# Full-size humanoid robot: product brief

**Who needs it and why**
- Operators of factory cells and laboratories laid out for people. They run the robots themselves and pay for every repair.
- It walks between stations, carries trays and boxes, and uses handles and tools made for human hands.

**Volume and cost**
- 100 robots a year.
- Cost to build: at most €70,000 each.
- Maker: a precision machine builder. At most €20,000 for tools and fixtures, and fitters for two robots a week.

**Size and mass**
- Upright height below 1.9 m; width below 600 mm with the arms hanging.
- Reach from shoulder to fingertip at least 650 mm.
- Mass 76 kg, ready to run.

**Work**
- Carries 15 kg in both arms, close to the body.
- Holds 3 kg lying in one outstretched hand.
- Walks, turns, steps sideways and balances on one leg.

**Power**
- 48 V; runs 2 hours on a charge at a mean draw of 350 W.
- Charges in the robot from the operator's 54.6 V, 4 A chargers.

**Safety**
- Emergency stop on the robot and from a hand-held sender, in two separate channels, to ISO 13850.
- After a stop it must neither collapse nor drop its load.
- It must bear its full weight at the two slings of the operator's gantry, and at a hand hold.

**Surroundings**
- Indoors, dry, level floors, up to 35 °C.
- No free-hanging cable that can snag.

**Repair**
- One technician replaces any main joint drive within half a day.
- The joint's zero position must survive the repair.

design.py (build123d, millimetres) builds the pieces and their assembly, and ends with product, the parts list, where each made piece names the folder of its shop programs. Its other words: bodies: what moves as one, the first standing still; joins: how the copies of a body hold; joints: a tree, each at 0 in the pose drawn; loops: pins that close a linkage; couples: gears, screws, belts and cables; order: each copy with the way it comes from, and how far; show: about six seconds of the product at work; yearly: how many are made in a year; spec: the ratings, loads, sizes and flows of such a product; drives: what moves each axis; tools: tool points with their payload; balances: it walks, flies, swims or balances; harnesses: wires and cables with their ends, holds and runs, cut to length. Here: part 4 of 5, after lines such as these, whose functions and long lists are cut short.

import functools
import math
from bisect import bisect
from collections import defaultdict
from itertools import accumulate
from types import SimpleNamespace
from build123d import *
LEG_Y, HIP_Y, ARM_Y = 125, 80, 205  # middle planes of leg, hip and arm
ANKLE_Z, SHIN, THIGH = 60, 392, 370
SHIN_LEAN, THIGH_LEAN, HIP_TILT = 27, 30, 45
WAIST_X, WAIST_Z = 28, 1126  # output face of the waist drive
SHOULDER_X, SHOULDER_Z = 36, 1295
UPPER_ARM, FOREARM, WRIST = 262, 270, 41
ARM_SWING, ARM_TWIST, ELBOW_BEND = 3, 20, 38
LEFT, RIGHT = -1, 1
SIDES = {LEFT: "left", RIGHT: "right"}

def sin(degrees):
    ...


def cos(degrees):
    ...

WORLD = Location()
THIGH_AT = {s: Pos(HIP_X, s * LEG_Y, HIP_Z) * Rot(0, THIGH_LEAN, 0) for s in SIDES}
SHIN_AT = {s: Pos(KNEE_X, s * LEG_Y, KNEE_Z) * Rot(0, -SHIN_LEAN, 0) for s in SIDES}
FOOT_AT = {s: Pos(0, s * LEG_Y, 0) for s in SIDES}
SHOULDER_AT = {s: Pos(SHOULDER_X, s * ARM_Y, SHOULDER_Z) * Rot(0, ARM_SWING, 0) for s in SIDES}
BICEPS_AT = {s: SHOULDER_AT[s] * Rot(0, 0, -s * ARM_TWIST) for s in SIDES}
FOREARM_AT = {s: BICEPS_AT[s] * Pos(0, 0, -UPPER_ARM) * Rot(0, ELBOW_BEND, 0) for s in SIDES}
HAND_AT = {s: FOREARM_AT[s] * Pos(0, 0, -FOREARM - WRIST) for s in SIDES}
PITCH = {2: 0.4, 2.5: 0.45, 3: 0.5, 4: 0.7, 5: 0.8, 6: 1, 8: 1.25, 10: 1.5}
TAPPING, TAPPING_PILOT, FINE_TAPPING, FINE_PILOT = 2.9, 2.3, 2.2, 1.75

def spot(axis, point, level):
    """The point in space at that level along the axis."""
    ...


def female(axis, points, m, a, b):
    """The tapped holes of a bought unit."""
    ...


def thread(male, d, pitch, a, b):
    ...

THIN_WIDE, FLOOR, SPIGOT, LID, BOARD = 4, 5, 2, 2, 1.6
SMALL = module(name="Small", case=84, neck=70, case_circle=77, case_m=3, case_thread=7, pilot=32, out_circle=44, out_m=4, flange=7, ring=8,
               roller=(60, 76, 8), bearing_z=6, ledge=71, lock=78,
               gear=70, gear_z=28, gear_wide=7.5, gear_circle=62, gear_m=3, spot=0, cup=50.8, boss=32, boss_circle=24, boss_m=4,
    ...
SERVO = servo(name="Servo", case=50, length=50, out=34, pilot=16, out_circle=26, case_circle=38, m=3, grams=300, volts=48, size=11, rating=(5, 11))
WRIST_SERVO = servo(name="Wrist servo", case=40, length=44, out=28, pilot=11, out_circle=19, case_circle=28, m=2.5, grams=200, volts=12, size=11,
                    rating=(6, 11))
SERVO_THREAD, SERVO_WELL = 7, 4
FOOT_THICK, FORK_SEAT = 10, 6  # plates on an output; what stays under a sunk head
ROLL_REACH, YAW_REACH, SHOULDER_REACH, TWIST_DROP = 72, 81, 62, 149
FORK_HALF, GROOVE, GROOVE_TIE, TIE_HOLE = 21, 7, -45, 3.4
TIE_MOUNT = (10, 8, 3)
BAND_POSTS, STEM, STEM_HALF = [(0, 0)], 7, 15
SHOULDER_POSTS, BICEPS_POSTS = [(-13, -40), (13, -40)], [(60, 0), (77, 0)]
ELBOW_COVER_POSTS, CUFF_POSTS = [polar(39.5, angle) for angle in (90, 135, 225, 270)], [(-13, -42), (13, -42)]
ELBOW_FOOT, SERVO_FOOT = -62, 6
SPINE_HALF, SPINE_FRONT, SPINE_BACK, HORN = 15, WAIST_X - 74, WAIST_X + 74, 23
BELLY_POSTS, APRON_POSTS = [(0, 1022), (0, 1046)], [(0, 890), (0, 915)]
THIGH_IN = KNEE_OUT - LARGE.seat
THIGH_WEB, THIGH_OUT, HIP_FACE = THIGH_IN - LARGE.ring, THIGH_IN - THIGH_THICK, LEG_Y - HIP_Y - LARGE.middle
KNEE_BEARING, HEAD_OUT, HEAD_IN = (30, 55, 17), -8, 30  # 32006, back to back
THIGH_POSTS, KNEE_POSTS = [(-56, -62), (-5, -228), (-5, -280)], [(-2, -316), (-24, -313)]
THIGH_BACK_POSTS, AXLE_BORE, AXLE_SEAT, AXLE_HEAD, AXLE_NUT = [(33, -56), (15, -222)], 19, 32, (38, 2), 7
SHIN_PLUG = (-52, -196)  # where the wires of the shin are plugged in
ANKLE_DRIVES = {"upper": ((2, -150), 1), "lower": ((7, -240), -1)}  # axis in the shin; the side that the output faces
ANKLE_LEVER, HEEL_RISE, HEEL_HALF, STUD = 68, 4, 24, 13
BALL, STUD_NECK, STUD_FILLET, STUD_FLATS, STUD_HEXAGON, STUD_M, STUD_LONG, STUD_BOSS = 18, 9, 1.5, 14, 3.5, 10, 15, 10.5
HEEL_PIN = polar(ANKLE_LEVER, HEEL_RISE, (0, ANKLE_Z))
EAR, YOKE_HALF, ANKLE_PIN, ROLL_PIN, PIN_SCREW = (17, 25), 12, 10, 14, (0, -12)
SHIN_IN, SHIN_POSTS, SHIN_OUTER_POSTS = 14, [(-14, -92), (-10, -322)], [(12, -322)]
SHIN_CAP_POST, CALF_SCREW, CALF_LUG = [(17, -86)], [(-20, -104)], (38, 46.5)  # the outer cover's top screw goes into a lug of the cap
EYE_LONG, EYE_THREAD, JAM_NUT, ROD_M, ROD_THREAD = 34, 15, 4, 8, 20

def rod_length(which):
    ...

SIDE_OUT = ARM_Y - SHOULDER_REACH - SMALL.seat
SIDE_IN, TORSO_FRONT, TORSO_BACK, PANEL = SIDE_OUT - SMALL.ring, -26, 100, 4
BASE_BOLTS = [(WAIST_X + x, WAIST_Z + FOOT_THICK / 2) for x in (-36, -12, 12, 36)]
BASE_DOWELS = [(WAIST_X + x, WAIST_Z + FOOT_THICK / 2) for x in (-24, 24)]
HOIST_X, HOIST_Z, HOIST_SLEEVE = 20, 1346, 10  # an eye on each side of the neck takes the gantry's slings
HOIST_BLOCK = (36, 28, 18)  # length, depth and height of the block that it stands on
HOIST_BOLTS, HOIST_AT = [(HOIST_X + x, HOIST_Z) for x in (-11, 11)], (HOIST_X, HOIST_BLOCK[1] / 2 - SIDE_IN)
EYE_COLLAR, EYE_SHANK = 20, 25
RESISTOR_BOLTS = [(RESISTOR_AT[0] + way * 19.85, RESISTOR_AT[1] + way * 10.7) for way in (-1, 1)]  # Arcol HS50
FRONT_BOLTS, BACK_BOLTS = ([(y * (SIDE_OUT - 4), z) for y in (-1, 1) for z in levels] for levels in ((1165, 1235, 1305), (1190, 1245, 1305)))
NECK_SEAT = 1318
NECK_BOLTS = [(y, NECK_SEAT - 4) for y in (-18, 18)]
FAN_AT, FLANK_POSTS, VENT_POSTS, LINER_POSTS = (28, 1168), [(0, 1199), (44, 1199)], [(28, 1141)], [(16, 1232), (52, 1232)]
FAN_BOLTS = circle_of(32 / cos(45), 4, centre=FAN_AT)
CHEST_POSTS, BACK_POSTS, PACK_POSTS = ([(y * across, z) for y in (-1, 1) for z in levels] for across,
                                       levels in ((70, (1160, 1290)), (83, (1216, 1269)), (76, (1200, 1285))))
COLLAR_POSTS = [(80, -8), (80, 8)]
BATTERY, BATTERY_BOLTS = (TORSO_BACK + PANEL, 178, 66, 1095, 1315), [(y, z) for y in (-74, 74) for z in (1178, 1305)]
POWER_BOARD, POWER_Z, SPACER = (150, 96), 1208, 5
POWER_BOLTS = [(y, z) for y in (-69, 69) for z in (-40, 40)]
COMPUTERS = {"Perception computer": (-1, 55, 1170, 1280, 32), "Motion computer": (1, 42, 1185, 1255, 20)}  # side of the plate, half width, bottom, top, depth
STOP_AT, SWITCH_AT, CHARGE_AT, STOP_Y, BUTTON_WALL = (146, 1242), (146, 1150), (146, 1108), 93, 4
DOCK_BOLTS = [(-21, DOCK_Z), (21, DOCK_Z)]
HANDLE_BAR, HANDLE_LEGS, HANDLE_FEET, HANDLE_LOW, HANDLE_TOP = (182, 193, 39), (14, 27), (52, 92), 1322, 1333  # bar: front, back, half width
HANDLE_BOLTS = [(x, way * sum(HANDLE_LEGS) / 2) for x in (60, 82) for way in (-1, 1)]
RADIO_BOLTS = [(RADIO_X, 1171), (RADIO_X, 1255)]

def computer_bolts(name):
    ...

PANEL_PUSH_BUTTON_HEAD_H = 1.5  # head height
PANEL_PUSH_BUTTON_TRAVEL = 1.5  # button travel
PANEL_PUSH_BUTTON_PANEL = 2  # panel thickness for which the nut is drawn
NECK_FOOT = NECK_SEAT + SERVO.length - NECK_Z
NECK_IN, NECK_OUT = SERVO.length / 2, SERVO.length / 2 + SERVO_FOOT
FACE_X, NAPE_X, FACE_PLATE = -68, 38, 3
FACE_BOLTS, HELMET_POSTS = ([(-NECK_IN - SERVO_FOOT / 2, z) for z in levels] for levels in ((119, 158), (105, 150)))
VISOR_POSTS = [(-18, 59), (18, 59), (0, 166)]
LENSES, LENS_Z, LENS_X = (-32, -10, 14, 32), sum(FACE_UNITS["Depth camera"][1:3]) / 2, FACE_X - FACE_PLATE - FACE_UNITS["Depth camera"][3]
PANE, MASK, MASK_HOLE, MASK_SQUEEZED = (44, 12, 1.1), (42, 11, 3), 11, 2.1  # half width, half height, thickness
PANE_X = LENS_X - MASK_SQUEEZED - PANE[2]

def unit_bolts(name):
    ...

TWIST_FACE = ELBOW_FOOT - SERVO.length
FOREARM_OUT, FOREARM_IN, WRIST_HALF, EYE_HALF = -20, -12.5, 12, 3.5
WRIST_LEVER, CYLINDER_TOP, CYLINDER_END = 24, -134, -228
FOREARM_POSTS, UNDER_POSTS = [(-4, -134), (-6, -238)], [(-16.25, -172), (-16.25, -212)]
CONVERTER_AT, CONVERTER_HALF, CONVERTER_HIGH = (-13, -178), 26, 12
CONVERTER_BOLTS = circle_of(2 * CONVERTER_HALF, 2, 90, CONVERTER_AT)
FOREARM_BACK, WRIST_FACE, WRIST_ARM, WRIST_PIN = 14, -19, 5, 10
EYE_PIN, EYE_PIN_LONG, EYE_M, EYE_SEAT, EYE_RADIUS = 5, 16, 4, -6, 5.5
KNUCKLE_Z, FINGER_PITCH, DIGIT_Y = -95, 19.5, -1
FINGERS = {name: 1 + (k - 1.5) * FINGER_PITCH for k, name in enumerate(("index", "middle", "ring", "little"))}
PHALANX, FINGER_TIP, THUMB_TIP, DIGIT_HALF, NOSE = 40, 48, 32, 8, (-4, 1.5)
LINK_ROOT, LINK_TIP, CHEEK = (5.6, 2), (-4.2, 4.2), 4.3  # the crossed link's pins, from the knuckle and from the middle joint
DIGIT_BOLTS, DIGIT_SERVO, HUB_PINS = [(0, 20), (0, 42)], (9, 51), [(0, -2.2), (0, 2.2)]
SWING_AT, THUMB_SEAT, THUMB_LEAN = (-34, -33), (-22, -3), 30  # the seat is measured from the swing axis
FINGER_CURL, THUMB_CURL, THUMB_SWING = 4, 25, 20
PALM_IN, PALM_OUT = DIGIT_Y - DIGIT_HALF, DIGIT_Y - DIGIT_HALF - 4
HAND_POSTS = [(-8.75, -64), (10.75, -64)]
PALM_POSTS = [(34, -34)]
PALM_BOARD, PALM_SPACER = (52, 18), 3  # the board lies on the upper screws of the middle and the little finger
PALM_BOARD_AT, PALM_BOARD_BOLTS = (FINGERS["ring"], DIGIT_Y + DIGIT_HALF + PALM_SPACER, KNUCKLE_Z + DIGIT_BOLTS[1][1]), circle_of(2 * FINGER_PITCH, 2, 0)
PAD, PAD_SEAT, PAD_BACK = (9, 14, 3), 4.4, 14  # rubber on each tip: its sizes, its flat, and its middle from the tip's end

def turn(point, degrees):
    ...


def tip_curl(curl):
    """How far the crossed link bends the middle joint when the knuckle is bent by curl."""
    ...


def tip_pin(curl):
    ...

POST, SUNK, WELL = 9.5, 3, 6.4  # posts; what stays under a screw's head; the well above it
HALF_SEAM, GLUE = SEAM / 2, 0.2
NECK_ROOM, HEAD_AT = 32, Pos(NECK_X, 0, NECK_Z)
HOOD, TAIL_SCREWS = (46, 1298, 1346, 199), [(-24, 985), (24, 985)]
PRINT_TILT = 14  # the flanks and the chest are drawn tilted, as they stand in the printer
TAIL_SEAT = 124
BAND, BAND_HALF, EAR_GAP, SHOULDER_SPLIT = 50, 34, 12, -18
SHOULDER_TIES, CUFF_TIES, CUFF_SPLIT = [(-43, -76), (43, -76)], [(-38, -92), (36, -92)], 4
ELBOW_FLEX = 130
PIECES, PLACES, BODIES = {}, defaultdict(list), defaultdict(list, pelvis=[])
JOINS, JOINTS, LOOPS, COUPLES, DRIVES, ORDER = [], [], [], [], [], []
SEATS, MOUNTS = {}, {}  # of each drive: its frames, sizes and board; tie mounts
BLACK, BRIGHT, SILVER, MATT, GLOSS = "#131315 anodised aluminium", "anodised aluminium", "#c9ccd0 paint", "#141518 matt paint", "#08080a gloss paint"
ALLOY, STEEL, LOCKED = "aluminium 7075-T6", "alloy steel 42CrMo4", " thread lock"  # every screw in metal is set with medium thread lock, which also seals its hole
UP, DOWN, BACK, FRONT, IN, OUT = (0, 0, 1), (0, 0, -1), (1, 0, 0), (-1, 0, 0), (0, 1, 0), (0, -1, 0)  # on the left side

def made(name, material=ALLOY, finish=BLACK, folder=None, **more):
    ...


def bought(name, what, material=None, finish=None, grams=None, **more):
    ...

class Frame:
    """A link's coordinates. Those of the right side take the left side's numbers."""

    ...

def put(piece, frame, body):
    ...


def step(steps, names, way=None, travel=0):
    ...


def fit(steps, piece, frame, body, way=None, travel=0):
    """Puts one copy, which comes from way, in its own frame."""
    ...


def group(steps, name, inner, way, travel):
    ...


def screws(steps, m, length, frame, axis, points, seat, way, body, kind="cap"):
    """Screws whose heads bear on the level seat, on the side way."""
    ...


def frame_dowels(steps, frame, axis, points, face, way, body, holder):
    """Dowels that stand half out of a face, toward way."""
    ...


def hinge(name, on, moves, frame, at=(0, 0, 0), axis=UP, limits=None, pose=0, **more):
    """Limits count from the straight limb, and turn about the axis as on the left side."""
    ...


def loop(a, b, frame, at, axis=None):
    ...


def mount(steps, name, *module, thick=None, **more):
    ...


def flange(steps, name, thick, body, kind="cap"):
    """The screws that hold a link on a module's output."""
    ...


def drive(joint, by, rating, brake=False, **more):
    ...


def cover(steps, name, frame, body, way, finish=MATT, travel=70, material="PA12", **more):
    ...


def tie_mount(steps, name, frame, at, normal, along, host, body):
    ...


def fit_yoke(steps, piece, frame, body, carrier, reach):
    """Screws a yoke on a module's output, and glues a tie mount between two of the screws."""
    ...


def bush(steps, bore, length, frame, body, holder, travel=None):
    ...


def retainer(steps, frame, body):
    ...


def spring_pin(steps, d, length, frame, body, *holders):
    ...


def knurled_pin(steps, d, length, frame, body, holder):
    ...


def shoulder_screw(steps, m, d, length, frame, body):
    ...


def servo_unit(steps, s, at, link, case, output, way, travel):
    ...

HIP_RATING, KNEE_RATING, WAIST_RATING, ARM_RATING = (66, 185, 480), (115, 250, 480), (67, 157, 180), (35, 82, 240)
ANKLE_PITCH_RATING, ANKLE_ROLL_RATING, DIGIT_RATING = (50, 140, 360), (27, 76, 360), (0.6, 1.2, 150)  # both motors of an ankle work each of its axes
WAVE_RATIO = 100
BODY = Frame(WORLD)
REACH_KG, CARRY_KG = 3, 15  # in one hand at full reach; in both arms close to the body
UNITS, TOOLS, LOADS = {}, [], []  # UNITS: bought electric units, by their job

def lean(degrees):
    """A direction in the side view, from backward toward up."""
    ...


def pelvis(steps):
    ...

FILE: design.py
def ankle_rods(steps, s):
    side, shin, at = SIDES[s], Frame(SHIN_AT[s], s), Frame(FOOT_AT[s], s)
    what, pitch = f"ball joint with M{STUD_M} stud and M{ROD_M} shank, ball {BALL}, tilts 35 degrees,{LOCKED}", PITCH[ROD_M]
    stud = bought("Ball stud", what, "bearing steel", "bright steel", threads=[thread(True, STUD_M, PITCH[STUD_M], STUD, STUD + STUD_LONG)])
    eye = bought("Rod end", what, "stainless steel", "bright steel", threads=[thread(False, ROD_M, pitch, EYE_LONG, EYE_LONG - EYE_THREAD)])
    for which, (centre, way) in ANKLE_DRIVES.items():
        crank, rod, outward, arm = f"{side} {which} ankle crank", f"{side} {which} ankle rod", Vector(0, way, 0), Vector(lean(HEEL_RISE - SHIN_LEAN))
        face, length, inner = spot("y", centre, way * SMALL.middle), rod_length(which), []
        fit(steps, made("Ankle crank", finish=BRIGHT), shin.sub(face, outward, arm), crank, UP, 8)
        flange(steps, crank, FORK_SEAT, crank)
        top, heel = shin.point(face + arm * ANKLE_LEVER + outward * (FOOT_THICK + STUD)), at.point(spot("y", HEEL_PIN, way * (HEEL_HALF + STUD)))
        along, inward = (heel - top).normalized(), at.way(-outward)
        across = inward - along * inward.dot(along)
        threads = [thread(True, ROD_M, pitch, 0, ROD_THREAD), thread(True, ROD_M, pitch, length - ROD_THREAD, length)]
        fit(inner, made(f"{which.title()} ankle rod", "stainless steel 304", "stainless steel", threads=threads),
            BODY.sub(top + along * (EYE_LONG - EYE_THREAD + 2), along, across), rod)
        for ball, toward, body in ((top, along, crank), (heel, -along, f"{side} foot")):
            fit(inner, bought("Jam nut", f"ISO4035 M{ROD_M}", finish="stainless steel"), BODY.sub(ball + toward * EYE_LONG, toward, across), rod, DOWN, ROD_THREAD)
            step(inner, [put(eye, BODY.sub(ball, toward, across), rod), put(stud, BODY.sub(ball, inward), body)], -toward, EYE_THREAD)
        group(steps, rod, inner, -inward, STUD_LONG + 2)
        JOINTS.append({"name": rod, "type": "ball", "on": crank, "moves": rod, "at": top, "axis": along})
        loop(rod, f"{side} foot", BODY, heel)


def leg_covers(steps, s):
    side, name = SIDES[s], SIDES[s].title()
    thigh, shin = Frame(THIGH_AT[s], s), Frame(SHIN_AT[s], s)
    upper, lower = f"{side} thigh", f"{side} shin"
    cover(steps, f"{name} shin cap", shin, lower, (1, 0, -0.6), travel=100)
    screws(steps, 3, 10, shin, "y", SHIN_CAP_POST, HEAD_OUT - SUNK, -1, lower)
    cover(steps, f"{name} knee cover", thigh, upper, FRONT)
    screws(steps, 3, 10, thigh, "y", KNEE_POSTS, THIGH_OUT - SUNK, -1, upper)
    cover(steps, f"{name} thigh back cover", thigh, upper, OUT)
    screws(steps, 3, 10, thigh, "y", THIGH_BACK_POSTS, THIGH_OUT - SUNK, -1, upper)
    panel = cover(steps, f"{name} thigh panel", thigh, upper, OUT, SILVER)
    JOINS.append([cover(steps, f"{name} thigh pad", thigh, upper, OUT), panel, "glue"])
    cover(steps, f"{name} thigh inner cover", thigh, upper, IN)
    screws(steps, TAPPING, 38, thigh, "y", THIGH_POSTS, THIGH_IN + SUNK, 1, upper, "tapping")
    cover(steps, f"{name} outer shin cover", shin, lower, OUT, SILVER)
    screws(steps, 3, 10, shin, "y", SHIN_OUTER_POSTS, HEAD_OUT - SUNK, -1, lower)
    screws(steps, TAPPING, 9.5, shin, "x", CALF_SCREW, CALF_LUG[1] + SUNK, 1, lower, "tapping")
    cover(steps, f"{name} inner shin cover", shin, lower, IN, SILVER)
    screws(steps, TAPPING, 32, shin, "y", SHIN_POSTS, SHIN_IN + SUNK, 1, lower, "tapping")
    ankle_rods(steps, s)


# ---------------------------------------------------------------- torso and head
def torso(steps):
    base = fit(steps, made("Torso base", finish=BRIGHT), BODY, "torso", UP, 8)
    flange(steps, "waist", FOOT_THICK, "torso")
    tie_mount(steps, "waist", BODY, (WAIST_X, 38, WAIST_Z + FOOT_THICK), UP, IN, base, "torso")
    what = "aluminium-housed resistor 3.3 ohms, 50 W, 1 kW in pulses, with a thermal switch that opens at 120 C, with leads"
    UNITS["resistor"] = fit(steps, bought("Brake resistor", what, "aluminium", "#b89440 anodised aluminium", 32), BODY, "torso", UP, 5)
    screws(steps, 3, 8, BODY, "z", RESISTOR_BOLTS, WAIST_Z + FOOT_THICK + 2.5, 1, "torso")
    for s, side in SIDES.items():
        at, inner, name = Frame(WORLD, s), [], f"{side} shoulder pitch"
        frame_dowels(steps, at, "y", BASE_DOWELS, -SIDE_IN, -1, "torso", base)
        plate = fit(inner, made("Torso side", finish=BRIGHT), Frame(Pos(0, -SIDE_OUT if s == LEFT else SIDE_IN, 0)), "torso")
        if s == RIGHT:
            tie_mount(inner, "torso", at, (16, -SIDE_IN, 1212), IN, FRONT, plate, "torso")
            tie_mount(inner, "button", at, (TORSO_BACK - 8, -SIDE_IN, 1205), IN, DOWN, plate, "torso")
        UNITS[f"{side} fan"] = fit(inner, bought("Fan", "axial fan 40 x 40 x 10, 12 V 1 W", "PBT", "black plastic", 14),
                                   at.sub(spot("y", FAN_AT, -SIDE_IN), IN), "torso", UP, 5)
        screws(inner, 3, 16, at, "y", FAN_BOLTS, 10 - SIDE_IN, 1, "torso")
        unit, what = (("Radio stop", "receiver of a wireless emergency stop, 12 V 1 W, with aerial; its two safety contacts open without the sender's signal")
                      if s == LEFT else ("Network unit", "Wi-Fi bridge and Ethernet switch, 5 V 3 W, with aerial and an RJ45 service socket"))
        UNITS[unit] = fit(inner, bought(unit, what, "ABS", "black plastic", 45), at, "torso", OUT, 5)
        screws(inner, 3, 8, at, "y", RADIO_BOLTS, -SIDE_OUT - 2, -1, "torso")
        face = (SHOULDER_X, SHOULDER_REACH - ARM_Y, SHOULDER_Z)
        hinge(name, "torso", f"{side} shoulder yoke", at, face, IN, (-170, 170), ARM_SWING)
        drive(name, mount(inner, name, SMALL, WAVE_RATIO, at.sub(face, IN, DOWN), at.sub(face, IN, lean(-ARM_SWING)), "torso",
                          f"{side} shoulder yoke"), ARM_RATING, True)
        fit(inner, made("Hoist block", finish=BRIGHT), at.sub((*HOIST_AT, HOIST_Z), y=IN), "torso", IN, 5)
        screws(inner, 5, 35, at, "y", HOIST_BOLTS, HOIST_BLOCK[1] - SIDE_IN, 1, "torso")
        group(steps, f"{side} torso side", inner, at.way(OUT), 20)
        screws(steps, 5, 16, at, "y", BASE_BOLTS, -SIDE_OUT, -1, "torso")

    inner, panel = [], lambda x: BODY.sub((x, 0, 0), BACK, IN)
    fit(inner, made("Back plate", "aluminium 5052-H32", BRIGHT), panel(TORSO_BACK), "torso")
    board = BODY.sub((TORSO_BACK - SPACER, 0, POWER_Z), FRONT, OUT)
    step(inner, [put(bought("Board spacer", f"spacer sleeve 3.2 x 6 x {SPACER}", "nylon", "white plastic"), board.sub((*p, -SPACER)), "torso")
                 for p in POWER_BOLTS], FRONT, 5)
    UNITS["power"] = fit(inner, made("Power board", "FR4", "green"), board, "torso", UP, 5)
    screws(inner, 3, 10, board, "z", POWER_BOLTS, BOARD, 1, "torso")
    what = "blind-mate battery connector, panel mount, two 60 A contacts, one of 10 A for charging, and two for signals"
    UNITS["dock"] = fit(inner, bought("Battery dock", what, "PA6", "yellow plastic", 12), BODY, "torso", FRONT, 20)
    screws(inner, 3, 6, BODY, "x", DOCK_BOLTS, TORSO_BACK - 2.5, -1, "torso")
    group(steps, "back plate", inner, BACK, 20)
    screws(steps, 4, 12, BODY, "x", BACK_BOLTS, TORSO_BACK + PANEL, 1, "torso")

    inner, neck = [], Frame(HEAD_AT)
    tie_mount(inner, "neck", BODY, (-6, 21, NECK_SEAT), UP, (1, 0.4, 0), fit(inner, made("Neck plate", finish=BRIGHT), BODY, "torso"), "torso")
    at = neck.sub((0, 0, NECK_FOOT), DOWN, FRONT)
    UNITS["neck yaw"] = servo_unit(inner, SERVO, at, at, "torso", "neck", DOWN, 5)
    screws(inner, 3, 14, at, "z", SERVO.case_holes, SERVO.length + 8, 1, "torso")
    group(steps, "neck plate", inner, UP, 30)
    screws(steps, 4, 12, BODY, "x", NECK_BOLTS, TORSO_BACK + PANEL, 1, "torso")
    handle = fit(steps, made("Handle"), BODY, "torso", UP, 10)
    screws(steps, 5, 25, BODY, "z", HANDLE_BOLTS, HANDLE_TOP, 1, "torso")
    LOADS.append({"on": handle, "at": (sum(HANDLE_BAR[:2]) / 2, 0, HANDLE_LOW), "way": UP, "newtons": 800})  # the robot's weight
    what = ("lithium-ion pack of 13 x 6 power cells 18650, 48 V 18 Ah, 864 Wh, 45 A, 120 A for 2 s, with protection board, thermistor, switch input, "
            "a charge contact of its own and 40 A slow fuse")
    UNITS["battery"] = fit(steps, bought("Battery", what, "aluminium", "dark grey paint", 5200), BODY, "torso", BACK, 20)
    screws(steps, 4, 8, BODY, "x", BATTERY_BOLTS, BATTERY[0] + 3, 1, "torso")

    inner = []
    fit(inner, made("Chest plate", "aluminium 5052-H32", BRIGHT), panel(TORSO_FRONT - PANEL), "torso")
    for name, grams, watts, cooling in (("Perception computer", 660, 60, "heat sink and fan"), ("Motion computer", 220, 20, "heat sink")):
        way = COMPUTERS[name][0]
        UNITS[name] = fit(inner, bought(name, f"{name.lower()} with {cooling}, 48 V {watts} W", "aluminium", BLACK, grams), BODY, "torso",
                          (way, 0, 0), 10)
        screws(inner, 3, 6, BODY, "x", computer_bolts(name), TORSO_FRONT - PANEL * (way < 0) + 2 * way, way, "torso")
    group(steps, "chest plate", inner, FRONT, 30)
    screws(steps, 4, 12, BODY, "x", FRONT_BOLTS + NECK_BOLTS, TORSO_FRONT - PANEL, -1, "torso")


def head(steps):
    neck = Frame(HEAD_AT)
    fit(steps, made("Neck bracket", finish=BRIGHT), neck, "neck", UP, 5)
    screws(steps, 3, 12, neck, "z", SERVO.out_holes, NECK_FOOT + SERVO_FOOT, 1, "neck")
    cover(steps, "Neck collar", BODY, "torso", UP, travel=120)
    screws(steps, 3, 10, BODY, "z", COLLAR_POSTS, NECK_SEAT + SUNK, 1, "torso")
    at = neck.sub((0, -NECK_IN, 0), IN, FRONT)
    UNITS["neck pitch"] = servo_unit(steps, SERVO, at, at, "neck", "head", DOWN, 5)
    screws(steps, 3, 12, neck, "y", SERVO.case_holes, NECK_OUT, 1, "neck")
    JOINS.append([cover(steps, "Neck cover", neck, "neck", (1, 0, 0.4), travel=15), UNITS["neck pitch"][0], "glue"])
    inner, face = [], FACE_X - FACE_PLATE
    fit(inner, made("Head frame", finish=BRIGHT), neck, "head")
    fit(inner, made("Face plate", "aluminium 5052-H32", BRIGHT), neck.sub((face, 0, 0), BACK, IN), "head", DOWN, 5)
    screws(inner, 3, 8, neck, "x", FACE_BOLTS, face, -1, "head")
    for name, what, grams in (("Depth camera", "colour and depth camera, USB, 5 V", 72), ("Face display", "display module 70 x 40, USB, 5 V", 35)):
        UNITS[name] = fit(inner, bought(name, what, "aluminium", "dark grey paint", grams, threads=female("x", unit_bolts(name), 3, face, face - 6)),
                          neck, "head", FRONT, 5)
        screws(inner, 3, 8, neck, "x", unit_bolts(name), FACE_X, 1, "head")
    mask = fit(inner, made("Camera mask", "foam", "black rubber"), neck.sub((LENS_X - MASK[2], 0, LENS_Z), BACK, IN), "head", DOWN, 5)
    JOINS.append([mask, UNITS["Depth camera"], "glue"])
    group(steps, "head", inner, OUT, 5)
    screws(steps, 3, 12, neck, "y", SERVO.out_holes, -NECK_OUT, -1, "head")
    hinge("neck yaw", "torso", "neck", neck, (0, 0, NECK_FOOT), UP, (-60, 60))
    hinge("neck pitch", "neck", "head", neck, (0, -NECK_IN, 0), IN, (-30, 30))
    for name in ("neck yaw", "neck pitch"):
        drive(name, UNITS[name], (*SERVO.rating, 180))


def trunk_covers(steps):
    neck = Frame(HEAD_AT)
    inner, what = [], f"optical window {2 * PANE[0]} x {2 * PANE[1]} x {PANE[2]}, flat, chemically toughened, anti-reflection coated for 400 to 900 nm"
    visor = fit(inner, made("Visor", "resin", "#08080e plastic"), BODY, "head")
    pane = fit(inner, bought("Camera pane", what, "glass", "clear", 6), neck.sub((PANE_X, 0, LENS_Z), BACK, IN), "head", UP, 5)
    JOINS.extend([[pane, visor, "glue"], [visor, cover(inner, "Head shell", BODY, "head", BACK, GLOSS, 60), "glue"]])
    group(steps, "face", inner, FRONT, 200)
    screws(steps, TAPPING, 13, neck, "x", VISOR_POSTS, FACE_X, 1, "head", "tapping")
    cover(steps, "Helmet", BODY, "head", BACK, GLOSS)
    screws(steps, 3, 8, neck, "x", HELMET_POSTS, NAPE_X + SUNK, 1, "head")
    cover(steps, "Chest cover", BODY.moved(Rot(0, PRINT_TILT, 0)), "torso", lean(180 + PRINT_TILT))
    screws(steps, 3, 6, BODY, "x", CHEST_POSTS, TORSO_FRONT - PANEL - SUNK, -1, "torso")
    for s in SIDES:
        block = Frame(WORLD, s).sub((*HOIST_AT, HOIST_Z + HOIST_BLOCK[2] / 2))
        fit(steps, bought("Eye sleeve", f"spacer sleeve 8.4 x {EYE_COLLAR} x {HOIST_SLEEVE}", "stainless steel", "stainless steel"), block, "torso", UP, 15)
        eye = bought("Eye bolt", f"lifting eye bolt DIN 580 M8 x {EYE_SHANK}, 140 kg,{LOCKED}", "stainless steel", "stainless steel",
                     threads=[thread(True, 8, PITCH[8], 0, -EYE_SHANK)])
        fit(steps, eye, block.sub((0, 0, HOIST_SLEEVE)), "torso", UP, EYE_SHANK + 2)
    inner, at, what = [], BODY.sub(spot("y", STOP_AT, STOP_Y), IN), "emergency stop button 16 mm, twist release, 2 NC"
    fit(inner, made("Back housing", "PA12", MATT), BODY, "torso")
    UNITS["stop"] = fit(inner, bought("Stop button", what, "PA6", "red plastic", threads=[thread(True, 15.8, 1, -1, -8)]), at, "torso", UP, 25)
    fit(inner, bought("Stop button nut", "panel nut M16 x 1", "PA6", "black plastic", threads=[thread(False, 15.8, 1, 0, 3)]),
        at.sub((0, 0, -BUTTON_WALL - 3)), "torso", DOWN, 20)
    at, what = BODY.sub(spot("y", CHARGE_AT, STOP_Y), IN, UP), "panel socket GX16, 2 poles, 7 A, for a 54.6 V 4 A charger"
    UNITS["charge"] = fit(inner, bought("Charge socket", what, "zinc", "nickel", 12, threads=[thread(True, 15.8, 1, -1, -8)]), at, "torso", UP, 22)
    fit(inner, bought("Charge socket nut", what, "nickel brass", "nickel", 3, threads=[thread(False, 15.8, 1, 0, 3)]),
        at.sub((0, 0, -BUTTON_WALL - 3)), "torso", DOWN, 16)
    at, what = BODY.sub(spot("y", SWITCH_AT, STOP_Y), IN, UP), "panel push button 12 mm, latching, flush, 2 A"
    UNITS["switch"] = put(bought("Power button", what, "stainless steel 304", "stainless steel", 5, threads=[thread(True, 12, 0.75, 0, -12)]), at,
                          "torso")
    cap = put(bought("Power button cap", what, "stainless steel 304", "stainless steel", 0.8), at, "power button")
    step(inner, [UNITS["switch"], cap], IN, 25)
    JOINTS.append({"name": "power button", "type": "slide", "on": "torso", "moves": "power button", "at": at.point((0, 0, PANEL_PUSH_BUTTON_HEAD_H)),
                   "axis": OUT, "range": [0, PANEL_PUSH_BUTTON_TRAVEL]})
    nut = bought("Power button nut", what, "nickel brass", "nickel", 1.1, threads=[thread(False, 12, 0.75, -2, -5)])
    fit(inner, nut, at.sub((0, 0, PANEL_PUSH_BUTTON_PANEL - BUTTON_WALL)), "torso", DOWN, 20)
    group(steps, "back housing", inner, BACK, 110)
    screws(steps, 3, 8, BODY, "x", BACK_POSTS, TORSO_BACK + PANEL + SUNK, 1, "torso")
    cover(steps, "Battery lid", BODY, "torso", BACK, travel=80)
    screws(steps, 3, 8, BODY, "x", PACK_POSTS, TORSO_BACK + PANEL + SUNK, 1, "torso")


def waist_covers(steps):
    for name, way, face in (("Front", -1, SPINE_FRONT), ("Rear", 1, SPINE_BACK)):
        cover(steps, f"{name} belly cover", BODY, "pelvis", (way, 0, 0), travel=130)
        screws(steps, 3, 8, BODY, "x", BELLY_POSTS, face + way * SUNK, way, "pelvis")
    cover(steps, "Lower back panel", BODY, "pelvis", BACK, SILVER, 20)
    screws(steps, TAPPING, 9.5, BODY, "x", TAIL_SCREWS, TAIL_SEAT + 1, 1, "pelvis", "tapping")
    cover(steps, "Pelvis apron", BODY, "pelvis", FRONT)
    screws(steps, 3, 8, BODY, "x", APRON_POSTS, SPINE_FRONT - SUNK, -1, "pelvis")
    for s, side in SIDES.items():
        at = Frame(WORLD, s)
        for name, finish, points, tilt in (("flank", SILVER, FLANK_POSTS, PRINT_TILT), ("side vent", MATT, VENT_POSTS, 0),
                                           ("shoulder liner", MATT, LINER_POSTS, 0)):
            cover(steps, f"{side.title()} {name}", at.moved(Rot(tilt, 0, 0)), "torso", (0, -cos(tilt), sin(tilt)), finish, 150)
            screws(steps, 3, 8, at, "y", points, -SIDE_OUT - SUNK, -1, "torso")


# ---------------------------------------------------------------- arms
def shoulder(steps, s):
    side, top = SIDES[s], Frame(SHOULDER_AT[s], s)
    yoke_body, fork_body, roll = (f"{side} shoulder {part}" for part in ("yoke", "fork", "roll"))
    ring = top.sub(z=FRONT, x=IN)
    fit_yoke(steps, "Shoulder yoke", ring, yoke_body, f"{side} shoulder pitch", SHOULDER_REACH)
    at, link = (top.sub((SMALL.middle, 0, 0), FRONT, x) for x in (IN, UP))
    hinge(roll, yoke_body, fork_body, top, (SMALL.middle, 0, 0), FRONT, (-10, 150))
    drive(roll, mount(steps, roll, SMALL, WAVE_RATIO, at, link, yoke_body, fork_body), ARM_RATING, True)
    cover(steps, "Shoulder band", ring, yoke_body, FRONT, SILVER)
    for way in (-1, 1):
        screws(steps, 3, 10, ring, "y", BAND_POSTS, way * (SMALL.case / 2 + 2 + SUNK), way, yoke_body, "button")

    inner = []
    arm(inner, s)
    arm_covers(inner, s)
    group(steps, f"{side} arm", inner, top.way(BACK), 8)
    flange(steps, roll, FORK_SEAT, fork_body)
    cover(steps, "Rear shoulder cover", top.sub(), fork_body, BACK, SILVER, 90)
    screws(steps, 3, 10, top, "x", SHOULDER_POSTS, SMALL.middle + FOOT_THICK + SUNK, 1, fork_body)
    cover(steps, "Front shoulder cover", top.sub(), fork_body, FRONT, SILVER)
    screws(steps, TAPPING, 13, top, "x", SHOULDER_TIES, SHOULDER_SPLIT - HALF_SEAM - SUNK, -1, fork_body, "tapping")


def arm(steps, s):
    side, name = SIDES[s], SIDES[s].title()
    top, biceps, forearm = Frame(SHOULDER_AT[s], s), Frame(BICEPS_AT[s], s), Frame(FOREARM_AT[s], s)
    fork_body, upper, lower, twist, elbow = (f"{side} {part}" for part in ("shoulder fork", "upper arm", "elbow fork", "arm twist", "elbow"))
    face = (0, 0, -TWIST_DROP)
    fit(steps, made("Shoulder fork"), top.sub(), fork_body)
    hinge(twist, fork_body, upper, top, face, UP, (-150, 150), ARM_TWIST)
    drive(twist, mount(steps, twist, SMALL, WAVE_RATIO, top.sub(face), biceps.sub(face, UP, IN), fork_body, upper), ARM_RATING, True)

    ring, face = biceps.sub((0, 0, -UPPER_ARM), OUT, UP), (0, SMALL.middle, -UPPER_ARM)
    fit(steps, made("Elbow yoke"), ring, upper, FRONT, 8)
    flange(steps, twist, FOOT_THICK, upper)
    hinge(elbow, upper, lower, biceps, face, IN, (0, ELBOW_FLEX), ELBOW_BEND)
    drive(elbow, mount(steps, elbow, SMALL, WAVE_RATIO, biceps.sub(face, OUT, UP), forearm.sub((0, SMALL.middle, 0), OUT, UP), upper, lower),
          ARM_RATING, True)
    ring = Frame(ring.at, s)
    cover(steps, f"{name} elbow cover", ring, upper, UP)
    screws(steps, 3, 10, ring, "z", ELBOW_COVER_POSTS[:2], SMALL.ring / 2 + SUNK, 1, upper)

    inner, at, body = [], forearm.sub((0, 0, TWIST_FACE), UP, IN), f"{side} forearm"
    fit(inner, made("Elbow fork"), at.sub((0, 0, -TWIST_FACE)), lower)
    UNITS[f"{side} forearm twist"] = unit = servo_unit(inner, SERVO, at, at, lower, body, DOWN, 5)
    screws(inner, 3, 12, at, "z", SERVO.case_holes, SERVO.length + SERVO_FOOT, 1, lower)
    group(steps, lower, inner, forearm.way(IN), 8)
    flange(steps, elbow, FORK_SEAT, lower)
    hinge(f"{side} forearm twist", lower, body, forearm, (0, 0, TWIST_FACE), UP, (-150, 150))
    drive(f"{side} forearm twist", unit, (*SERVO.rating, 360))
    frame = fit(steps, made(f"{name} forearm frame"), forearm, body, DOWN, 5)
    screws(steps, 3, 12, forearm, "z", SERVO.out_holes, TWIST_FACE - SERVO_FOOT, -1, body)
    tie_mount(steps, body, forearm, (-11, FOREARM_IN, -224), IN, DOWN, frame, body)
    UNITS[f"{side} converter"] = fit(steps, bought("Hand converter", "DC/DC converter 48 V to 12 V, limited to 5 A, with CAN feed-through", "aluminium", BLACK,
        22), forearm.sub(spot("y", CONVERTER_AT, FOREARM_IN), IN, UP), body, UP, 5)
    screws(steps, 3, 8, forearm, "y", CONVERTER_BOLTS, FOREARM_IN + 2, 1, body)
    wrist(steps, s)


def wrist(steps, s):
    side, forearm, palm = SIDES[s], Frame(FOREARM_AT[s], s), Frame(HAND_AT[s], s)
    body, link, case, ram = (f"{side} {part}" for part in ("forearm", "wrist link", "wrist cylinder", "wrist ram"))
    inner, axis, eye = [], Vector(0, 0, -FOREARM), Vector(WRIST_LEVER, 0, 0)
    hand(inner, s)
    at = palm.sub((WRIST_FACE, 0, 0), BACK, IN)
    UNITS[f"{side} wrist roll"] = unit = servo_unit(inner, WRIST_SERVO, at, at, f"{side} hand", link, DOWN, 5)
    screws(inner, 2.5, 10, at, "z", WRIST_SERVO.case_holes, WRIST_SERVO.length + 4, 1, f"{side} hand")
    piece = fit(inner, made(f"{side.title()} wrist link", finish=BRIGHT), forearm.moved(Pos(axis)), link, FRONT, 3)
    screws(inner, 2.5, 10, at, "z", WRIST_SERVO.out_holes, -WRIST_ARM, -1, link)
    for way in (IN, OUT):
        bush(inner, WRIST_PIN, 8, forearm.sub(axis + Vector(way) * (WRIST_HALF - 8), way), link, piece)
    thumb(inner, s)
    group(steps, f"{side} hand", inner, forearm.way(IN), 28)
    retainer(steps, forearm.sub(axis + Vector(IN) * (WRIST_HALF + 0.1), IN), body)
    what = "electric cylinder with self-locking lead screw, 12 V brushless motor and absolute encoder, 500 N, 1000 N peak, stroke 44"
    UNITS[case] = step(steps, [put(bought("Wrist cylinder", what, "aluminium", BLACK, 100), forearm, case),
                               put(bought("Wrist ram", what, "steel", "bright steel", 20), forearm, ram)], forearm.way(BACK), 20)
    for z, holder in ((CYLINDER_TOP, body), (-FOREARM, link)):
        shoulder_screw(steps, EYE_M, EYE_PIN, EYE_PIN_LONG, forearm.sub((WRIST_LEVER, EYE_SEAT, z), IN), holder)
    hinge(f"{side} wrist pitch", body, link, forearm, axis, IN, (-60, 60))
    hinge(case, body, case, forearm, (WRIST_LEVER, 0, CYLINDER_TOP), IN)
    JOINTS.append({"name": ram, "type": "slide", "on": case, "moves": ram, "at": forearm.point((WRIST_LEVER, 0, CYLINDER_END)),
                   "axis": forearm.way(DOWN)})
    loop(ram, link, forearm, axis + eye, IN)
    drive(f"{side} wrist pitch", UNITS[case], (6, 12, 180))  # at the ends of its range, where the lever is half as long as on the straight wrist
    hinge(f"{side} wrist roll", link, f"{side} hand", palm, (WRIST_FACE, 0, 0), BACK, (-60, 60))
    drive(f"{side} wrist roll", unit, (*WRIST_SERVO.rating, 360))


def digit_servo(steps, name, at, bent, base, moves, limits, pose):
    what = "micro servo 15 x 16, 12 V coreless motor, self-locking worm gear, 0.6 N m, absolute encoder, CAN"
    unit = [put(bought("Digit servo", what, "aluminium", BLACK, 28), at, base), put(bought("Digit servo hub", what, "steel", "bright steel", 2), bent,
        moves)]
    hinge(name, base, moves, at, (-1, 0, 0), BACK, limits, pose)
    drive(name, step(steps, unit), DIGIT_RATING)
    UNITS[name] = unit[0]
    return unit[1]


def digit(steps, name, at, base, curl, tip_name, way, bolts=DIGIT_BOLTS):
    """Builds a finger or thumb on its servo, and screws it on; way is the side that the screws come from."""
    inner, near, far, link = [], name + " phalanx", name + " tip", name + " link"
    bent = at.moved(Rot(curl, 0, 0))
    tip = bent.moved(Pos(0, 0, -PHALANX) * Rot(tip_curl(curl), 0, 0))
    hub = digit_servo(inner, name, at, bent, base, near, (0, 90), curl)
    root, end = Vector(NOSE[1] + 0.5, *LINK_ROOT), Vector(NOSE[1] + 0.5, *turn(tip_pin(curl), curl))
    fit(inner, made("Finger link", "stainless steel 304", "stainless steel"), at.sub(root, BACK, end - root), link, UP, 4)
    phalanx = cover(inner, "Phalanx", bent, near, (0, -0.15 - curl / 200, -1), travel=55)
    for pin in HUB_PINS:
        spring_pin(inner, 2, 16, bent.sub((-DIGIT_HALF, *pin), BACK), near, phalanx, hub)
    last = cover(inner, tip_name, tip, far, DOWN, travel=20)
    knurled_pin(inner, 2, 16, tip.sub((-DIGIT_HALF, 0, 0), BACK), near, phalanx)
    knurled_pin(inner, 1.5, 8, tip.sub((NOSE[0], *LINK_TIP), BACK), far, last)
    flat = tip.sub((0, PAD_SEAT, PAD_BACK - (FINGER_TIP if way > 0 else THUMB_TIP)), IN)
    JOINS.append([fit(inner, made("Finger pad", "rubber", "black rubber"), flat, far, UP, 4), last, "glue"])
    group(steps, name, inner, at.way((0, way, 0)), 20)
    d, length, kind = (2, 20, "cap") if way > 0 else (FINE_TAPPING, 22, "tapping")  # the thumb's bracket is of nylon
    screws(steps, d, length, at, "y", bolts, way * DIGIT_HALF, way, base, kind)
    hinge(far, near, far, tip, (-1, 0, 0), BACK)
    hinge(link, base, link, at, root + (0.7, 0, 0), BACK)
    loop(link, far, at, end + (0.7, 0, 0), BACK)


def hand(steps, s):
    side, palm = SIDES[s], Frame(HAND_AT[s], s)
    frame = fit(steps, made(f"{side.title()} palm frame"), palm, f"{side} hand")
    for finger, x in FINGERS.items():
        digit(steps, f"{side} {finger} finger", palm.sub((x, DIGIT_Y, KNUCKLE_Z), UP, y=IN), f"{side} hand", FINGER_CURL, "Finger tip", 1,
              DIGIT_BOLTS[:1] if finger in ("middle", "little") else DIGIT_BOLTS)
    board = palm.sub(PALM_BOARD_AT, IN, y=DOWN)
    sleeve = bought("Palm board spacer", f"spacer sleeve 2.2 x 4 x {PALM_SPACER}", "brass", "brass")
    step(steps, [put(sleeve, board.sub((*p, -PALM_SPACER)), f"{side} hand") for p in PALM_BOARD_BOLTS], board.way(UP), 5)
    UNITS[f"{side} palm"] = fit(steps, made("Palm board", "FR4", "green"), board, f"{side} hand", UP, 5)
    screws(steps, 2, 25, board, "z", PALM_BOARD_BOLTS, BOARD, 1, f"{side} hand")
    middle = palm.point((0, PALM_IN, -65))
    TOOLS.append({"on": frame, "at": middle, "payload_kg": REACH_KG})
    LOADS.append({"on": frame, "at": middle, "way": DOWN, "newtons": round(CARRY_KG / 2 * 9.81)})


def thumb(steps, s):
    side, palm, inner = SIDES[s], Frame(HAND_AT[s], s), []
    name, body, axis = f"{side} thumb swing", f"{side} thumb bracket", spot("y", SWING_AT, DIGIT_Y)
    at, swung = palm.sub(axis, BACK, y=IN), palm.moved(Pos(axis) * Rot(0, 0, -THUMB_SWING))
    hub = digit_servo(inner, name, at, swung.sub(z=BACK, y=IN), f"{side} hand", body, (0, 90), THUMB_SWING)
    bracket = fit(inner, made("Thumb bracket", "PA12", MATT), swung, body, FRONT, 18)
    for y, x in HUB_PINS:
        spring_pin(inner, 2, 16, swung.sub((x, y, -DIGIT_HALF)), body, bracket, hub)
    group(steps, name, inner, palm.way(IN), 20)
    screws(steps, 2, 20, at, "y", DIGIT_BOLTS, DIGIT_HALF, 1, f"{side} hand")
    along, across = Vector(lean(90 - THUMB_LEAN)), Vector(lean(-THUMB_LEAN))
    knuckle = spot("y", THUMB_SEAT, 0) - across * DIGIT_HALF - along * (DIGIT_BOLTS[0][1] + DIGIT_BOLTS[1][1]) / 2
    digit(steps, f"{side} thumb", swung.sub(knuckle, along, y=across), body, THUMB_CURL, "Thumb tip", -1)


def arm_covers(steps, s):
    side, name = SIDES[s], SIDES[s].title()
    biceps, forearm, palm = (Frame(at[s], s) for at in (BICEPS_AT, FOREARM_AT, HAND_AT))
    body, cheek = f"{side} upper arm", SMALL.middle + FOOT_THICK + SUNK
    cover(steps, f"{name} outer upper arm cover", biceps, body, OUT, SILVER)
    cover(steps, f"{name} inner upper arm cover", biceps, body, IN, SILVER)
    screws(steps, TAPPING, 25, biceps, "y", [(y, x - UPPER_ARM) for x, y in BICEPS_POSTS], STEM + SUNK, 1, body, "tapping")
    body = f"{side} elbow fork"
    cover(steps, f"{name} inner cuff", forearm, body, IN, SILVER)
    screws(steps, 3, 10, forearm, "y", CUFF_POSTS, cheek, 1, body)
    cover(steps, f"{name} outer cuff", forearm, body, OUT, SILVER)
    screws(steps, TAPPING, 13, forearm, "y", CUFF_TIES, CUFF_SPLIT + HALF_SEAM + SUNK, 1, body, "tapping")
    body = f"{side} forearm"
    cover(steps, f"{name} forearm underside", forearm, body, BACK)
    screws(steps, 3, 8, forearm, "x", UNDER_POSTS, FOREARM_BACK + SUNK, 1, body)
    cover(steps, f"{name} outer forearm cover", forearm, body, OUT, SILVER)
    cover(steps, f"{name} inner forearm cover", forearm, body, IN, SILVER)
    screws(steps, TAPPING, 19, forearm, "y", FOREARM_POSTS, FOREARM_IN + SUNK, 1, body, "tapping")
    body = f"{side} hand"
    back = cover(steps, f"{name} hand back", palm, body, OUT, travel=30)
    screws(steps, 2.5, 6, palm, "y", HAND_POSTS, PALM_OUT - SUNK, -1, body)
    JOINS.append([cover(steps, f"{name} hand plate", palm, body, OUT, SILVER, 10), back, "glue"])
    cover(steps, f"{name} palm cover", palm, body, IN, travel=40)
    screws(steps, 2.5, 6, palm, "y", PALM_POSTS, PALM_IN + SUNK, 1, body)


# ---------------------------------------------------------------- the whole robot, from the pelvis outward
pelvis(ORDER)
torso(ORDER)
head(ORDER)
waist_covers(ORDER)
for s in SIDES:
    shoulder(ORDER, s)
trunk_covers(ORDER)


# ================================================================ wiring
# Battery, 48 V, 45 A and 120 A for 2 s (40 A slow fuse), switched on by the power button at a 5 V input of its protection board -> dock -> power board,
# whose shunt tells the motion computer the pack's current. All chains at their greatest lasting load take 33 A, a push with both legs 87 A for a second.
# The pack stays in the robot. It is charged with 4 A through the socket under the power button (5 A fuse) and a contact of its own, so the robot may
# stay off; while the charger is plugged in, the relays can't close.
# Fed whenever the pack is on: perception and motion computer (3 A fuses; the latter has a store for 45 ms), and 12 V 1 A for both fans, the radio stop,
# the relays and the brake chopper.
# Two DC relays in series feed the drives, each through a contact of the stop button and one of the radio stop; without them the brakes close, and the
# chopper's resistor takes what the drives feed back. That has a 5 A fuse, and its thermal switch opens the relays.
# Slow fuses: legs 20 A each, on XT60 plugs; waist and arms 5 A each, neck 2 A. A leg draws 2.3 A on the mean in a walk, 10 A when it climbs or lifts,
# and 40 A for a second.
# Each of these chains has two supply wires and a twisted CAN pair, and runs from driver to driver through the hollow shafts, where its fine-stranded
# wires lie loose, so that they bear the joint's twist; the motion computer is the master of all six CAN buses.
# Each is one line, terminated on the power board and in the bought unit at its farthest end.
# A joint's motor and brake are soldered to its driver, which also reads the output's encoder ring to 18 bits a turn, and the motor's.
# Leg: hip roll, yaw, pitch, knee; then, behind 6.3 A on the hip pitch driver, two ankle drives and the force sensor.
# Waist: its drive, inertial unit. Neck: yaw, pitch.
# Arm: shoulder pitch, roll, twist, elbow, forearm servo, hand converter; its 12 V 5 A, on plugs of their own kind, feed the wrist's cylinder and
# servo, and the palm board, which has 0.5 A for each of six digit servos.
# Camera and display hang on the perception computer's USB; Ethernet joins it to the motion computer, and to the network unit, which it feeds with 5 V.
HARNESSES = []

LENGTHS = {  # free lengths, from hold to hold in the order of the runs
    "waist": (100, 130, 65, 90, 85, 100, 60, 158, 24, 27, 70, 75, 70, 80, 95, 105, 85), "battery": (115,), "power button": (140, 120), "charger": (150, 150),
    "resistor": (60,), "perception supply": (120, 80), "motion supply": (160,), "CAN": (125,), "Ethernet": (55,), "network": (145,), "radio stop": (60,),
    "fan": (50,), "stop": (105,), "neck yaw": (110,), "neck pitch": (70,), "head": (58, 57, 140, 155, 26, 95, 95),
    "hip yaw": (30, 153, 35, 41), "hip pitch": (30, 153, 36, 45), "thigh": (30, 183, 25, 80, 85, 100, 65),
    "shin": (65, 95, 185, 60, 105, 100, 50, 115, 75, 122),
    "shoulder": (80,), "shoulder roll": (24, 115, 30), "arm twist": (24, 135, 38), "elbow": (24, 140, 60), "forearm twist": (24, 135, 60),
    "converter": (65,), "wrist pitch": (60,), "wrist roll": (50, 85, 50), "palm": (35,),
    "index finger": (45,), "middle finger": (32,), "ring finger": (23,), "little finger": (26,), "thumb swing": (34,), "thumb": (75,),
}
BUS, HAND_BUS, COLOURS = ("+48V", "GND", "CANH", "CANL"), ("+12V", "GND", "CANH", "CANL"), ("red", "black", "blue", "grey", "white", "yellow")
POWER_SIGNALS = [*(f"CAN{line}{k}" for k in range(1, 7) for line in "HL"), "RUN", "MAIN", "STOP1", "STOP2", "MID_SENSE", "BUS_SENSE", "DUMP_SENSE",
                 "CHARGE_SENSE", "PACK_AMPS", "GND"]
# AWG of the supply wires, each of which bears more than the fuse before it; section and diameter of the CAN pair, which has no jacket
CAN_PAIR, FINE_PAIR, TORSION_PAIR, STOUT_PAIR = (0.14, 1.8), (0.08, 1.5), (0.055, 1.3), (0.34, 2.3)
THICK, THIN, LIGHT, TWISTING = (14, CAN_PAIR), (20, CAN_PAIR), (22, CAN_PAIR), (20, TORSION_PAIR)


def harness(name, after, ends, runs, cores=(), holds=None):
    """cores: wires and cables. The free lengths of a left and a right harness are the same. Wires are twisted together, but for those that go on from a
    grip down a shaft."""
    lengths, listed = iter(LENGTHS[name.removeprefix("left ").removeprefix("right ")]), []
    wires, cables = ([core for core in cores if isinstance(core, kind)] for kind in (list, dict))
    for run in runs:
        via = [item for k, place in enumerate(run) for item in ([place, next(lengths)] if isinstance(place, str) and k < len(run) - 1 else [place])]
        listed.append({"via": via, "cover": "twisted"} if wires and "grip" not in via and " CAN" not in via[0] + via[-1] else via)
    HARNESSES.append({"name": name, **({"after": after} if after else {}), "ends": ends, "holds": holds or {}, "runs": listed,
                      **({"wires": wires} if wires else {}), **({"cables": cables} if cables else {})})


def twisted_pair(size, a, b, nets, first=(1, 1), colours=COLOURS[2:]):
    """first: its first pin at each end."""
    return {"kind": f"1x2x{size[0]} PTFE twisted pair robot cable", "d": size[1], "from": a, "to": b,
            "cores": [[net, str(first[0] + k), str(first[1] + k), colours[k], 0.05] for k, net in enumerate(nets)]}


def bus(a, b, sizes, amps, nets=BUS, outlet=None, split=()):
    """outlet: the name of a chain on the power board, and the number of its CAN bus. split: ends with a plug for the supply, whose first pin is ground,
    and another for CAN."""
    before = (outlet[0] + ">", "", f"CANH{outlet[1]}>", f"CANL{outlet[1]}>") if outlet else ("",) * 4
    nets, pin = [one + net for one, net in zip(before, nets)], lambda end, k: f"{end}.{2 - k if end in split else k + 1}"
    return [*([nets[k], pin(a, k), pin(b, k), f"AWG{sizes[0]} PTFE flex {COLOURS[k]}", amps] for k in (0, 1)),
            twisted_pair(sizes[1], *(end + " CAN" * (end in split) for end in (a, b)), nets[2:], [1 if end in split else 3 for end in (a, b)])]


def pair(a, b, awg, amps, nets, kind="PTFE"):
    return [[net, f"{a}.{k + 1}", f"{b}.{k + 1}", f"AWG{awg} {kind} {COLOURS[k]}", amps] for k, net in enumerate(nets)]


def led(frame, *points):
    return [frame.point(p) for p in points]


def end(on, by, frame, at, out, row, **more):
    return {"on": on, "by": by, "at": frame.point(at), "out": frame.way(out), "row": frame.way(row), **more}


def splice(body, frame, at, along):
    return {"by": "splice", "body": body, "at": frame.point(at), "along": frame.way(along)}


def tie(bar, frame, at, along):
    return {"tie": bar, "at": frame.point(at), "along": frame.way(along)}


def mounted(name, across):
    """A tie on a mount, round a bundle that is this far across."""
    copy, place = MOUNTS[name]
    return tie(copy, place, (0, 0, TIE_MOUNT[2] + across / 2 + 0.2), BACK)


def outlet(reference):
    return {"board": UNITS["power"], "ref": reference, "keyed": f"label {reference}"}


def socket(name, reference="J1"):
    return {"board": SEATS[name].board, "ref": reference}


def next_socket(name, reference="J1"):
    """Its housing goes on when the wires are threaded, and is plugged when its drive is seated."""
    return {**socket(name, reference), "fitted_in_place": True, "after": f"@{name} drive"}


def wide_sockets(end, name, **more):
    """The two plugs of a wide driver."""
    return {end + suffix: {**socket(name, reference), "fitted_in_place": True, **more} for suffix, reference in (("", "J1"), (" CAN", "J4"))}


def pigtail(name):
    return {"board": SEATS[name].board, "ref": "J2", "out": SEATS[name].at.way(UP)}


def gripped(name):
    m, at = SEATS[name].m, SEATS[name].at
    return {"by": SEATS[name].grip, "at": at.point((0, 0, m.board_z + BOARD / 2)), "along": at.way(DOWN)}


def through(name):
    """From a driver's pads down the hollow shaft."""
    m, at = SEATS[name].m, SEATS[name].at
    return ["out", *led(at, (0, m.bus_pads[0][1] / 2, m.board_z + m.headroom - 2.5)), "grip",
            *led(at, (0, 0, m.board_z - 14), (0, 0, m.board_z / 2), (0, 0, 6))]


def over_yoke(carrier, held, reach, sizes, amps):
    """Through a module, out of the yoke's window, and along the next module to its socket."""
    m, at = SEATS[held].m, SEATS[held].at
    way = [*through(carrier), *led(at, (reach - 1, 0, m.middle + 1), (reach - 11, 0, m.middle + 7)), "tie"]
    holds = {"grip": gripped(carrier), "tie": mounted(carrier, SEATS[carrier].m.bundle + 0.2)}
    if m.cooled:
        runs = [way, *(["tie", *led(at, (m.neck / 2 + 6, y, m.board_z + 1)), end] for end, y in (("in", -3), ("in CAN", 7)))]
        harness(held, SEATS[carrier].grip, {"out": pigtail(carrier), **wide_sockets("in", held, after=f"@{held} drive")}, runs,
                bus("out", "in", sizes, amps, split=["in"]), holds)
    else:
        harness(held, SEATS[carrier].grip, {"out": pigtail(carrier), "in": next_socket(held)},
                [[*way, *led(at, (m.neck / 2 + 8, 0, m.board_z + 1)), "in"]], bus("out", "in", sizes, amps), holds)


def leg_wiring(s):
    side, thigh, shin, sole = SIDES[s], Frame(THIGH_AT[s], s), Frame(SHIN_AT[s], s), Frame(FOOT_AT[s], s)
    roll, yaw, pitch = (f"{side} hip {axis}" for axis in ("roll", "yaw", "pitch"))
    over_yoke(roll, yaw, ROLL_REACH, THICK, 10)
    over_yoke(yaw, pitch, YAW_REACH, THICK, 9)
    knee, face, plug = Frame(THIGH_AT[s] * Pos(0, 0, -THIGH), s), THIGH_OUT - 5, spot("y", SHIN_PLUG, THIGH_OUT - 7)
    inline = {"on": MOUNTS[f"{side} plug"][0], "by": "Micro-Fit 1x4", "at": thigh.point(plug), "row": thigh.way((0.8, 0, 0.6)), "amps": 7}
    ends = {"out": pigtail(pitch), "fork": splice(f"{side} thigh", thigh, (-20, face - 2, -72), (-0.8, 0, -0.6)),
            **wide_sockets("knee", f"{side} knee crank", after=f"@{side} knee crank drive"),
            "shin": {**inline, "out": thigh.way((-0.6, 0, 0.8)), "fitted_in_place": True}}
    runs = [[*through(pitch), *led(thigh, (0, -16, 0), (-1, -32, -8), (-3, face - 1, -28)), "hip", "fork"],
            ["fork", *led(thigh, (-33, -52, -71), (-26, -66, -61), (-16, -69, -72)), "knee"],
            ["fork", *led(thigh, (-39, -52, -75), (-38, -65, -68), (-29, -67, -77)), "knee CAN"],
            ["fork", *led(thigh, (-44, face - 3, -82), (-70, face - 2, -103)), "ring", *led(thigh, (-75, face - 2, -164)), "shin"]]
    wires = [*bus("out", "fork", THICK, 8), *bus("fork", "knee", THICK, 5, split=["knee"]), *bus("fork", "shin", THIN, 3)[1:],
             ["BRANCH>+48V", "out.5", "shin.1", "AWG20 PTFE flex orange", 3]]
    harness(f"{side} thigh", SEATS[pitch].grip, ends, runs, wires,
            {"grip": gripped(pitch), "hip": mounted(f"{side} hip", 5), "ring": mounted(f"{side} thigh", 3.2)})

    ends = {"in": {**inline, "out": thigh.way((0.6, 0, -0.8)), "mates": f"{side} thigh.shin", "fitted_in_place": True},
            "shin": splice(f"{side} shin", shin, (-38, 18, -104), DOWN), "calf": splice(f"{side} shin", shin, (-36, 14, -192), DOWN),
            **{which: {**socket(f"{side} {which} ankle crank"), "fitted_in_place": True} for which in ANKLE_DRIVES},
            "sensor": end(UNITS[f"{side} foot"], "Nano-Fit 1x4", sole, (-27, 17, 18), (-27, 17, 0), (17, 27, 0), fitted_in_place=True)}
    holds = {"above": tie(f"{side.title()} thigh frame-1", thigh, (-48, THIGH_OUT - 2, -262), (0.3, 0, -1)),
             "axle": mounted(f"{side} axle", 3.2), "below": mounted(f"{side} shin", 3.2), "tendon": mounted(f"{side} calf", 2.6),
             "ankle": tie(f"{side.title()} shin frame-1", shin, (-2, EAR[1] + 1.5, -360), DOWN)}
    runs = [["in", *led(thigh, (-44, face, -228)), "above", *led(thigh, (-37, face + 1, -290), (-14, face + 1, -310)), "axle",
             *led(knee, (-5, face - 1, 16), (-1, face + 2, 5), (0, -26, 0), (0, 0, 0), (0, 34, 0)),
             *led(shin, (-3, 44, -6), (-12, 44, -22), (-19, 32, -38)), "below", *led(shin, (-29, 19, -80)), "shin"],
            ["shin", *led(shin, (-46, 2, -110), (-32, -26, -108), (-12, -38, -105), (0, -39, -109)), "upper"],
            ["shin", *led(shin, (-45, 12, -128), (-47, 10, -150), (-44, 12, -172)), "calf"],
            ["calf", *led(shin, (-31, 27, -201), (-23, 38, -209)), "lower"],
            ["calf", *led(shin, (-35, 14, -240), (-23, 18, -278)), "tendon", *led(shin, (-19, 23, -320), (-8, 27, -340)), "ankle",
             *led(sole, (-15, 32, 71), (-25, 30, 54), (-40, 26, 40), (-44, 27, 25)), "sensor"]]
    wires = [*bus("in", "shin", THIN, 3), *bus("shin", "upper", THIN, 1.5), *bus("shin", "calf", THIN, 1.5), *bus("calf", "lower", THIN, 1.5),
             *bus("calf", "sensor", LIGHT, 0.1)]
    harness(f"{side} shin", f"@{side} foot", ends, runs, wires, holds)


def arm_wiring(s):
    side, top, biceps, forearm, palm = SIDES[s], *(Frame(at[s], s) for at in (SHOULDER_AT, BICEPS_AT, FOREARM_AT, HAND_AT))
    pitch, roll, twist, elbow = (f"{side} {joint}" for joint in ("shoulder pitch", "shoulder roll", "arm twist", "elbow"))
    copy, groove, trunk = 1 + (s == RIGHT), SMALL.middle + FOOT_THICK - 3, Frame(WORLD, s)
    harness(f"{side} shoulder", "@back plate", {"out": outlet("J5" if s == LEFT else "J6"), "in": socket(pitch)},
            [["out", *led(trunk, (66, -52, 1244), (50, -55, 1232), (38, -57, 1240)), "in"]],
            bus("out", "in", (20, STOUT_PAIR), 4, outlet=(f"{side.upper()}_ARM", 3 if s == LEFT else 4)))
    over_yoke(pitch, roll, SHOULDER_REACH, TWISTING, 3.5)
    harness(twist, SEATS[roll].grip, {"out": pigtail(roll), "in": {**next_socket(twist), "after": f"@{side} arm"}},
            [[*through(roll), *led(top, (47, 0, -3), (groove, 0, -12)), "tie", *led(top, (groove - 1, 0, -56), (43, 0, -64)), "in"]],
            bus("out", "in", TWISTING, 3),
            {"grip": gripped(roll), "tie": {**tie(f"Shoulder fork-{copy}", top, (groove - 0.3, 0, GROOVE_TIE), DOWN), "after": f"@{side} arm"}})
    harness(elbow, SEATS[twist].grip, {"out": pigtail(twist), "in": next_socket(elbow)},
            [[*through(twist), *led(biceps, (1, -1, -155), (5, -8, -168)), "tie", *led(biceps, (9, -19, -209), (4, -33, -214), (0, -39, -222)),
              "in"]], bus("out", "in", TWISTING, 2.5),
            {"grip": gripped(twist), "tie": tie(f"Elbow yoke-{copy}", biceps, (9.5, -STEM - 1.8, -193.5), DOWN)})
    case, output = UNITS[f"{side} forearm twist"]
    harness(f"{side} forearm twist", SEATS[elbow].grip,
            {"out": pigtail(elbow), "in": end(case, "Nano-Fit 1x4", forearm, (0, SERVO.case / 2, -84), IN, BACK, fitted_in_place=True)},
            [[*through(elbow), *led(forearm, (0, 47, -3), (0, groove, -12)), "tie", *led(forearm, (0, groove, -64), (0, 47, -78), (0, 37, -84)),
              "in"]], bus("out", "in", LIGHT, 1.8),
            {"grip": gripped(elbow), "tie": tie(f"Elbow fork-{copy}", forearm, (0, groove - 0.4, GROOVE_TIE), DOWN)})

    converter, (x, z), face = UNITS[f"{side} converter"], CONVERTER_AT, FOREARM_IN + CONVERTER_HIGH
    harness(f"{side} converter", converter, {"out": end(output, "Nano-Fit 1x4", forearm, (0, 0, TWIST_FACE + SERVO_WELL), DOWN, IN),
                                             "in": end(converter, "Nano-Fit 1x4", forearm, (x, face, z + 16), IN, BACK)},
            [["out", *led(forearm, (-2, 2, -123), (-12, 10, -131), (-14, 16, -146), (x, 14, z + 19)), "in"]], bus("out", "in", LIGHT, 1.3))
    cylinder, (wrist_case, wrist_output) = UNITS[f"{side} wrist cylinder"][0], UNITS[f"{side} wrist roll"]
    outlet_12 = lambda level: end(converter, "Micro-Fit 2x2", forearm, (x, face, level), IN, BACK, keyed="either 12 V socket will do")
    harness(f"{side} wrist pitch", cylinder, {"out": outlet_12(z), "in": end(cylinder, "lead", forearm, (WRIST_LEVER, 10, -160), IN, UP, pitch=1.4)},
            [["out", *led(forearm, (-8, 17, z + 2), (6, 23, -169), (20, 19, -162)), "in"]], bus("out", "in", (22, FINE_PAIR), 1.5, HAND_BUS))
    harness(f"{side} wrist roll", cylinder,
            {"out": outlet_12(z - 15), "in": end(wrist_output, "lead", palm, (WRIST_FACE + SERVO_WELL, 0, 0), FRONT, IN, pitch=1.3)},
            [["out", *led(forearm, (x - 1, 15, z - 20), (x - 2, 6, -209)), "arm", *led(forearm, (-15, 4, -246), (-11, 17, -260), (-17, 17, -274)),
              "link", *led(palm, (-30, 10, 10), (-30, 2, 2)), "in"]], bus("out", "in", (22, FINE_PAIR), 3, HAND_BUS),
            {"arm": mounted(f"{side} forearm", 2.4), "link": tie(f"{side.title()} wrist link-1", forearm, (-21, WRIST_HALF + 1.5, -287), DOWN)})

    board, face, thumb_at = UNITS[f"{side} palm"], DIGIT_Y + DIGIT_HALF, Frame(PLACES["Digit servo"][int(UNITS[f"{side} thumb"].split("-")[1]) - 1])
    rim = -WRIST_SERVO.case / 2 * sin(70)
    harness(f"{side} palm", f"@{side} thumb", {"out": end(wrist_case, "lead", palm, (PALM_BOARD_AT[0], 6.8, rim), (0, 6.8, rim), BACK, pitch=1.3),
                                               "in": {"board": board, "ref": "J1", "out": palm.way(IN)}},
            [["out", *led(palm, (PALM_BOARD_AT[0], 12, -28), (PALM_BOARD_AT[0], 17, -42)), "in"]], bus("out", "in", (22, FINE_PAIR), 1.8, HAND_BUS))
    lead = lambda name, at: end(UNITS[f"{side} {name}"], "lead", palm, at, IN, BACK, pitch=0.9)
    sockets = ("J2", "J3", "J4", "J5", "J6", "J7") if s == LEFT else ("J5", "J4", "J3", "J2", "J7", "J6")  # the right board lies the other way round
    leads = {**{f"{name} finger": (lead(f"{name} finger", (x, face, -81)), [(x, 12, -78), (0.4 * x + 10, 13, -70)]) for name, x in FINGERS.items()},
             "thumb": (end(UNITS[f"{side} thumb"], "lead", thumb_at, (0, 0, DIGIT_SERVO[1]), UP, BACK, pitch=0.9),
                       [(-39, 3, -12), (-30, 12, -22), (-12, 14, -31)]),
             "thumb swing": (lead("thumb swing", (2, face, SWING_AT[1])), [(6, 13, -31), (19, 13, -33)])}
    for (name, (start, way)), reference in zip(leads.items(), sockets):
        harness(f"{side} {name}", f"@{side} thumb", {"out": start, "in": {"board": board, "ref": reference, "keyed": "any of the six will do"}},
                [["out", *led(palm, *way), "in"]],
                pair("out", "in", 28, 0.3, (f"+12V>DIGIT{reference[1]}", *HAND_BUS[1:]), "PTFE flex"))  # the servo's own short, twisted lead
